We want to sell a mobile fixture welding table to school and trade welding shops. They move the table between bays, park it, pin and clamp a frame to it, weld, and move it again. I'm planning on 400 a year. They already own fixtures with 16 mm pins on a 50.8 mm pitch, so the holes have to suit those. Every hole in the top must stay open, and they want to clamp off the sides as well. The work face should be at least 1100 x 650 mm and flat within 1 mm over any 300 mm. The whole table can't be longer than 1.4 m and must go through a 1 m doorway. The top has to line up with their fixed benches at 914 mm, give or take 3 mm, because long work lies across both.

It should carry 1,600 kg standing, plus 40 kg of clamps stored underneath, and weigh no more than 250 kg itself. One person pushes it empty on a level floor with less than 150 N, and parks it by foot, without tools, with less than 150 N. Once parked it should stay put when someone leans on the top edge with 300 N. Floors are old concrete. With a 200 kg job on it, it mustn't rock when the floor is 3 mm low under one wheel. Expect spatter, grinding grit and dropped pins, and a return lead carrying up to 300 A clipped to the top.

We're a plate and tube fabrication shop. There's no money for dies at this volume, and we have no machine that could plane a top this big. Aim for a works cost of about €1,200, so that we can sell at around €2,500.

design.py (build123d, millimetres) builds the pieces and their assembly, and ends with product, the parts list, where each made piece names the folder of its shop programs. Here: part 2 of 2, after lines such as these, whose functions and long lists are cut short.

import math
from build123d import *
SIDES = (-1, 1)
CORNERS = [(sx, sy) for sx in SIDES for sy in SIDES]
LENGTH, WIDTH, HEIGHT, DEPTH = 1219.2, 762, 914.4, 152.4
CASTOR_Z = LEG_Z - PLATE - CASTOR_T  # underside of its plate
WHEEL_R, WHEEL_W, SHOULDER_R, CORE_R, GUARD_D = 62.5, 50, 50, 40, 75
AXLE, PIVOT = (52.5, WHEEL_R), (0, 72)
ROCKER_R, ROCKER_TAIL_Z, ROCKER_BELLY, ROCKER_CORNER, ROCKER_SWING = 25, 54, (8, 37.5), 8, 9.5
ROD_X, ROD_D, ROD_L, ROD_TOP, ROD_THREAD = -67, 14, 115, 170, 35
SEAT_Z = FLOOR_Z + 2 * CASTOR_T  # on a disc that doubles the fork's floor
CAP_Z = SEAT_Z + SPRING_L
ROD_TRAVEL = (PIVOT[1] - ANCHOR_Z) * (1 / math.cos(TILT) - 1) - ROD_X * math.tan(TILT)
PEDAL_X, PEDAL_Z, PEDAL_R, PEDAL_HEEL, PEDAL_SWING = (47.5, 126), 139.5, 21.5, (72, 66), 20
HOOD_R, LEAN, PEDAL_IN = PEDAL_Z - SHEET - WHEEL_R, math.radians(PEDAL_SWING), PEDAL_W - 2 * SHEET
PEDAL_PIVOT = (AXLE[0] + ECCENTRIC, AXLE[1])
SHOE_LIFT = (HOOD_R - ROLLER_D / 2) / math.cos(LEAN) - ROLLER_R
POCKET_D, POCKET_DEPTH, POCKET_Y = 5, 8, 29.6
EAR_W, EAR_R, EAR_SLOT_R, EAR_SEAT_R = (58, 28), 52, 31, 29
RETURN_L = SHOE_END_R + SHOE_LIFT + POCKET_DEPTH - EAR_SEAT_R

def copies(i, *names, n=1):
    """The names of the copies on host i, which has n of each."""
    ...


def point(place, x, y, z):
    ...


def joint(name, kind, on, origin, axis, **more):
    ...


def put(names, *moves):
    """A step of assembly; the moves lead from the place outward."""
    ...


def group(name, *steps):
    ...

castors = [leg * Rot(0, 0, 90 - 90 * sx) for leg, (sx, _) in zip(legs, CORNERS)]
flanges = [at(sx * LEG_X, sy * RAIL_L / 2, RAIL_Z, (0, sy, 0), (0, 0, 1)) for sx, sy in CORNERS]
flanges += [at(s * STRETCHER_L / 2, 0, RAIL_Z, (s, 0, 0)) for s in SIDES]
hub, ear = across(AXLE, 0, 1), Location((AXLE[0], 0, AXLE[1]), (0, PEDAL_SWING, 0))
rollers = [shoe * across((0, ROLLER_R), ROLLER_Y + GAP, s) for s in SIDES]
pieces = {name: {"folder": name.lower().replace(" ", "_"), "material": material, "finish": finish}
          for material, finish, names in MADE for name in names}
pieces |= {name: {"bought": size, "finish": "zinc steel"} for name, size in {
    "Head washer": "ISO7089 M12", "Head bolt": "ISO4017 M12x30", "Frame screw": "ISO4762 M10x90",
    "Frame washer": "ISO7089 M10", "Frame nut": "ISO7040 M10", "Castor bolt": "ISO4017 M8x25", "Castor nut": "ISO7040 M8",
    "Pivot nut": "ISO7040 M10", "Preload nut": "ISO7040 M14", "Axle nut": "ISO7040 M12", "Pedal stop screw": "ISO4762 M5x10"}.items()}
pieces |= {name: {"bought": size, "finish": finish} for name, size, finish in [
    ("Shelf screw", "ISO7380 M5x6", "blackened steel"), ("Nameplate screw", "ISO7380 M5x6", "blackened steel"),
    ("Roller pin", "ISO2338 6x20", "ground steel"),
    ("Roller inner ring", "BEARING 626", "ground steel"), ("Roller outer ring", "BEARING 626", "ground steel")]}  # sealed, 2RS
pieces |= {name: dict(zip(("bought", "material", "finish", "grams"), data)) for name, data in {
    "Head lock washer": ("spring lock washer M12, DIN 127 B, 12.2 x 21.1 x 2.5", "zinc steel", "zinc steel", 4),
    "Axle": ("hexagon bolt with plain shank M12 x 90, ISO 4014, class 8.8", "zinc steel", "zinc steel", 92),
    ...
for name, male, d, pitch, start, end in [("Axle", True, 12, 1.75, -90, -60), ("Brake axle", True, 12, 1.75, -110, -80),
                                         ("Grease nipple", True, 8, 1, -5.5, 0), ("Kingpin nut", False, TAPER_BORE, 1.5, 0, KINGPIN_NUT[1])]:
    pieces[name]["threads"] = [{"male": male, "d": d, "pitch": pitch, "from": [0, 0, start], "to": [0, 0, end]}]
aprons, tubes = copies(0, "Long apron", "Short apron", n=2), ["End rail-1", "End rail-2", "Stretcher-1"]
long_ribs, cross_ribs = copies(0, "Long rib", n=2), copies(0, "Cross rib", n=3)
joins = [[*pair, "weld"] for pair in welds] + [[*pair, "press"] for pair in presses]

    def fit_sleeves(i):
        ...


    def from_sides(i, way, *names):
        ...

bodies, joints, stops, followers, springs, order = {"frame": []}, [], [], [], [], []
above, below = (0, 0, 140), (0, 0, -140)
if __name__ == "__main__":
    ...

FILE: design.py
    for i, (castor, (sx, _)) in enumerate(zip(castors, CORNERS)):
        n, braked, back, nose = i + 1, sx < 0, (sx * 200, 0, 0), (-sx * 120, 0, 0)
        fork, axle = copies(i % 2, *(("Swivel fork", "Brake axle") if braked else ("Rigid fork", "Axle")))
        guards = copies(i % 2, "Brake guard" if braked else "Thread guard", n=2)
        rocker, carrier, axle_at = f"Rocker-{n}", f"swivel {n}" if braked else "frame", point(castor, AXLE[0], 0, AXLE[1])
        bodies.setdefault(carrier, []).extend([fork] + copies(i, "Spring seat", "Spring", "Stop tube") + copies(i, "Pivot bolt", "Pivot nut", n=2))
        bodies[f"rocker {n}"] = [rocker, axle] + guards + copies(i, "Axle nut", "Axle sleeve", "Wheel bearings") + copies(i, "Pivot bush", n=2)
        bodies[f"rod {n}"] = copies(i, "Spring rod", "Rod anchor", "Spring cap", "Preload nut")
        bodies[f"wheel {n}"] = copies(i, "Wheel tread", "Wheel core")
        if braked:
            joints.append(joint(carrier, "hinge", "frame", point(castor, 0, 0, CASTOR_Z), (0, 0, 1)))
        joints += [joint(f"rocker {n}", "hinge", carrier, point(castor, PIVOT[0], 0, PIVOT[1]), (0, -sx, 0), range=[0, ROCKER_SWING], holds_by="load"),
                   joint(f"rod {n}", "slide", carrier, point(castor, ROD_X, 0, SEAT_Z), (0, 0, -1), range=[0, ROD_TRAVEL]),
                   joint(f"wheel {n}", "hinge", f"rocker {n}", axle_at, (0, 1, 0))]
        stops += [{"joint": f"rocker {n}", "at": 0, "between": [rocker, fork]},
                  {"joint": f"rod {n}", "at": ROD_TRAVEL, "between": copies(i, "Spring cap", "Stop tube")}]
        followers.append({"joint": f"rod {n}", "between": [f"Rod anchor-{n}", rocker], "toward": -1})
        springs.append({"copy": f"Spring-{n}", "from": [carrier, point(castor, ROD_X, 0, SEAT_Z)], "to": [f"rod {n}", point(castor, ROD_X, 0, CAP_Z)]})
        order += [group(f"rod {n}", put(copies(i, "Rod anchor")), put(copies(i, "Spring rod"), above)),
                  group(f"spring {n}", put(copies(i, "Spring")), put(copies(i, "Stop tube"), below), put(copies(i, "Spring cap"), above)),
                  group(f"wheel {n}", put(copies(i, "Wheel tread", "Wheel core", "Wheel bearings")), put(copies(i, "Axle sleeve"), (0, 80, 0))),
                  group(f"rocker {n}", put([rocker]), *[put(guards, back)] * braked, *from_sides(i, sx, "Pivot bush"))]
        if braked:
            slide, pedal, roller = Vector(sx * math.sin(LEAN), 0, math.cos(LEAN)), f"Brake pedal-{n}", f"Roller outer ring-{2 * n}"
            bodies[carrier] += copies(i, "Swivel head", "Kingpin", "Kingpin nut", "Grease nipple") + copies(i, "Taper bearing cone", n=2)
            bodies[f"rocker {n}"] += copies(i, "Pedal bush", "Return spring", n=2)
            bodies[f"pedal {n}"] = copies(i, "Brake pedal", "Pedal cheek")
            bodies[f"shoe {n}"] = copies(i, "Brake shoe", "Pedal stop screw") + copies(i, "Roller pin", "Roller inner ring", n=2)
            joints += [joint(f"pedal {n}", "hinge", f"rocker {n}", point(castor, PEDAL_PIVOT[0], 0, PEDAL_PIVOT[1]), (0, sx, 0),
                             range=[0, PEDAL_SWING], holds_by=[roller, pedal]),
                       joint(f"shoe {n}", "slide", f"rocker {n}", point(castor * ear, 0, 0, WHEEL_R), slide, range=[-SHOE_LIFT, 0])]
            for k, place in enumerate(rollers, 2 * i + 1):
                bodies[f"roller {k}"] = [f"Roller outer ring-{k}"]
                joints.append(joint(f"roller {k}", "hinge", f"shoe {n}", (castor * place).position, (0, 1, 0)))
            stops += [{"joint": f"pedal {n}", "at": end, "between": copies(i, "Pedal cheek", "Pedal stop screw")} for end in (0, PEDAL_SWING)]
            followers.append({"joint": f"shoe {n}", "between": [roller, pedal], "toward": 1})
            springs += [{"copy": spring, "from": [f"rocker {n}", point(castor * ear, 0, s * POCKET_Y, EAR_SEAT_R)],
                         "to": [f"shoe {n}", point(castor * ear, 0, s * POCKET_Y, EAR_SEAT_R + RETURN_L)]}
                        for s, spring in zip(SIDES, copies(i, "Return spring", n=2))]
            lower, upper = (put(copies(k, "Taper bearing cup", "Taper bearing cone"), way) for k, way in enumerate((below, above), 2 * i))
            order += [group(f"hub {n}", put(copies(i, "Swivel plate")), put(copies(i, "Swivel hub"), below), lower, upper, put(copies(i, "Swivel seal"), below)),
                      group(f"shoe {n}", put(copies(i, "Brake shoe")), *from_sides(i, sx, "Roller pin"), *from_sides(i, sx, "Roller inner ring", "Roller outer ring")),
                      group(f"pedal {n}", put([pedal]), put(copies(i, "Pedal cheek"), below), *from_sides(i, -sx, "Pedal bush"))]
            first = [put(copies(i, "Swivel head")), put(copies(i, "Kingpin"), below), put([fork], below), put(copies(i, "Spring seat"), nose),
                     put([f"@hub {n}"], above), put(copies(i, "Kingpin nut"), above), put(copies(i, "Grease cap"), above), put(copies(i, "Grease nipple"), below),
                     put([f"@rocker {n}"], (0, 0, -10), back)]
            last = [put(copies(i, "Return spring", n=2), slide * 32, back), put([f"@shoe {n}"], slide * 32, back),
                    put([f"@pedal {n}"], back), put(copies(i, "Pedal stop screw"), (0, 30, 0))]
        else:
            first = [put([fork]), put(copies(i, "Spring seat"), above), put(copies(i % 2, "Fork gusset"), above),
                     put(copies(i % 2, "Rigid plate"), above), put([f"@rocker {n}"], below)]
            last = [put(guards, back)]
        for s, k in zip(SIDES, (2 * i, 2 * i + 1)):
            first += [put(copies(k, "Pivot bolt"), (0, -s * sx * 32, 0), below), put(copies(k, "Pivot nut"), (0, s * sx * 30, 0))]
        # The spring goes in at its free length, and the nut is then turned down the rod to preload it
        order += [group(f"castor {n}", *first, put([f"@spring {n}"], nose), put(copies(i, "Preload nut"), nose), put([f"@rod {n}"], below),
                        put([f"@wheel {n}"], back), *last, put([axle], (0, -130, 0)), put(copies(i, "Axle nut"), (0, 40, 0))),
                  group(f"leg {n}", put(copies(i, "Leg")), put(copies(i, "Head plate"), above), put(copies(i, "Foot plate"), below), fit_sleeves(i))]

    # The top and the braces are welded aside; the base is bolted up, and the top is hoisted on
    def bolt_flange(i, aside):
        outward = Plane(flanges[i]).z_dir
        return [put(copies(i, "Frame screw", n=2), 120 * outward)] + [put(copies(i, name, n=2), -20 * outward, *aside) for name in ("Frame washer", "Frame nut")]

    def brace(i, *more):
        return group(tubes[i].lower(), put([tubes[i]]), *[put(copies(k, "Flange"), 40 * Plane(flanges[k]).z_dir) for k in (2 * i, 2 * i + 1)], *more)

    order += [brace(0, fit_sleeves(4)), brace(1, fit_sleeves(5)), brace(2)]
    order += [group("top", put(["Top plate-1"]), put(long_ribs, (0, 0, -200)), put(cross_ribs, (0, 0, -200)),
                    *[put([apron], (0, s * 40, 0)) for s, apron in zip(SIDES, aprons[:2])],
                    *[put([apron], (s * 40, 0, 0)) for s, apron in zip(SIDES, aprons[2:])],
                    put(copies(0, "Leg mount", n=4), below)),
              put(["@stretcher-1"]), put(["@end rail-1"], (-100, 0, 0)), *bolt_flange(4, [below]),
              put(["@end rail-2"], (100, 0, 0)), *bolt_flange(5, [below]), put(["Shelf-1"], above), put(copies(0, "Shelf screw", n=6), below),
              put(["Nameplate-1"], (0, -40, 0)), put(copies(0, "Nameplate screw", n=2), (0, -60, 0))]
    for i, (sx, sy) in enumerate(CORNERS):
        order += [put([f"@leg {i + 1}"], (0, sy * 200, 0)), *bolt_flange(i, [(sx * 150, 0, 0)]), put([f"@castor {i + 1}"], below),
                  *[put(copies(i, "Castor bolt", n=4)[k::2], (0, 0, -27), (0, s * 80, 0)) for k, s in enumerate(SIDES)],
                  put(copies(i, "Castor nut", n=4), (0, 0, 20))]
    order += [put(["@top"], above)] + [put(copies(0, name, n=16), (0, 0, -40)) for name in ("Head washer", "Head lock washer", "Head bolt")]

    def both(name, value):
        return {f"{name} 1": value, f"{name} 2": value}

    product = {
        "name": "Mobile fixture welding table", "yearly": 400, "pieces": pieces, "bodies": bodies, "joins": joins, "joints": joints,
        "stops": stops, "followers": followers, "springs": springs, "order": order,
        "rolls": {"along": [1, 0, 0], "wheels": [[f"wheel {i + 1}", f"Wheel tread-{i + 1}"] for i in range(4)]},
        "carries": [{"on": ["Top plate-1"], "newtons": 17800}, {"on": ["Shelf-1"], "newtons": 500}],
        "spec": {"size": [LENGTH, WIDTH, HEIGHT], "grams": 227500, "mates": [["Top plate-1", "weld table 16"]],
                 "work": [{"drive": f"pedal {n}", "by": "foot", "out": f"shoe {n}", "travel": 3, "newtons": 1000} for n in (1, 2)]},
        "show": [{"move": {"roll": 350}, "seconds": 2},
                 {"move": both("rocker", ROCKER_SWING), "seconds": 0.4}, {"move": both("rocker", 0), "seconds": 0.4},
                 {"move": both("swivel", 360), "seconds": 2}, {"move": both("pedal", PEDAL_SWING), "seconds": 1.2}]}
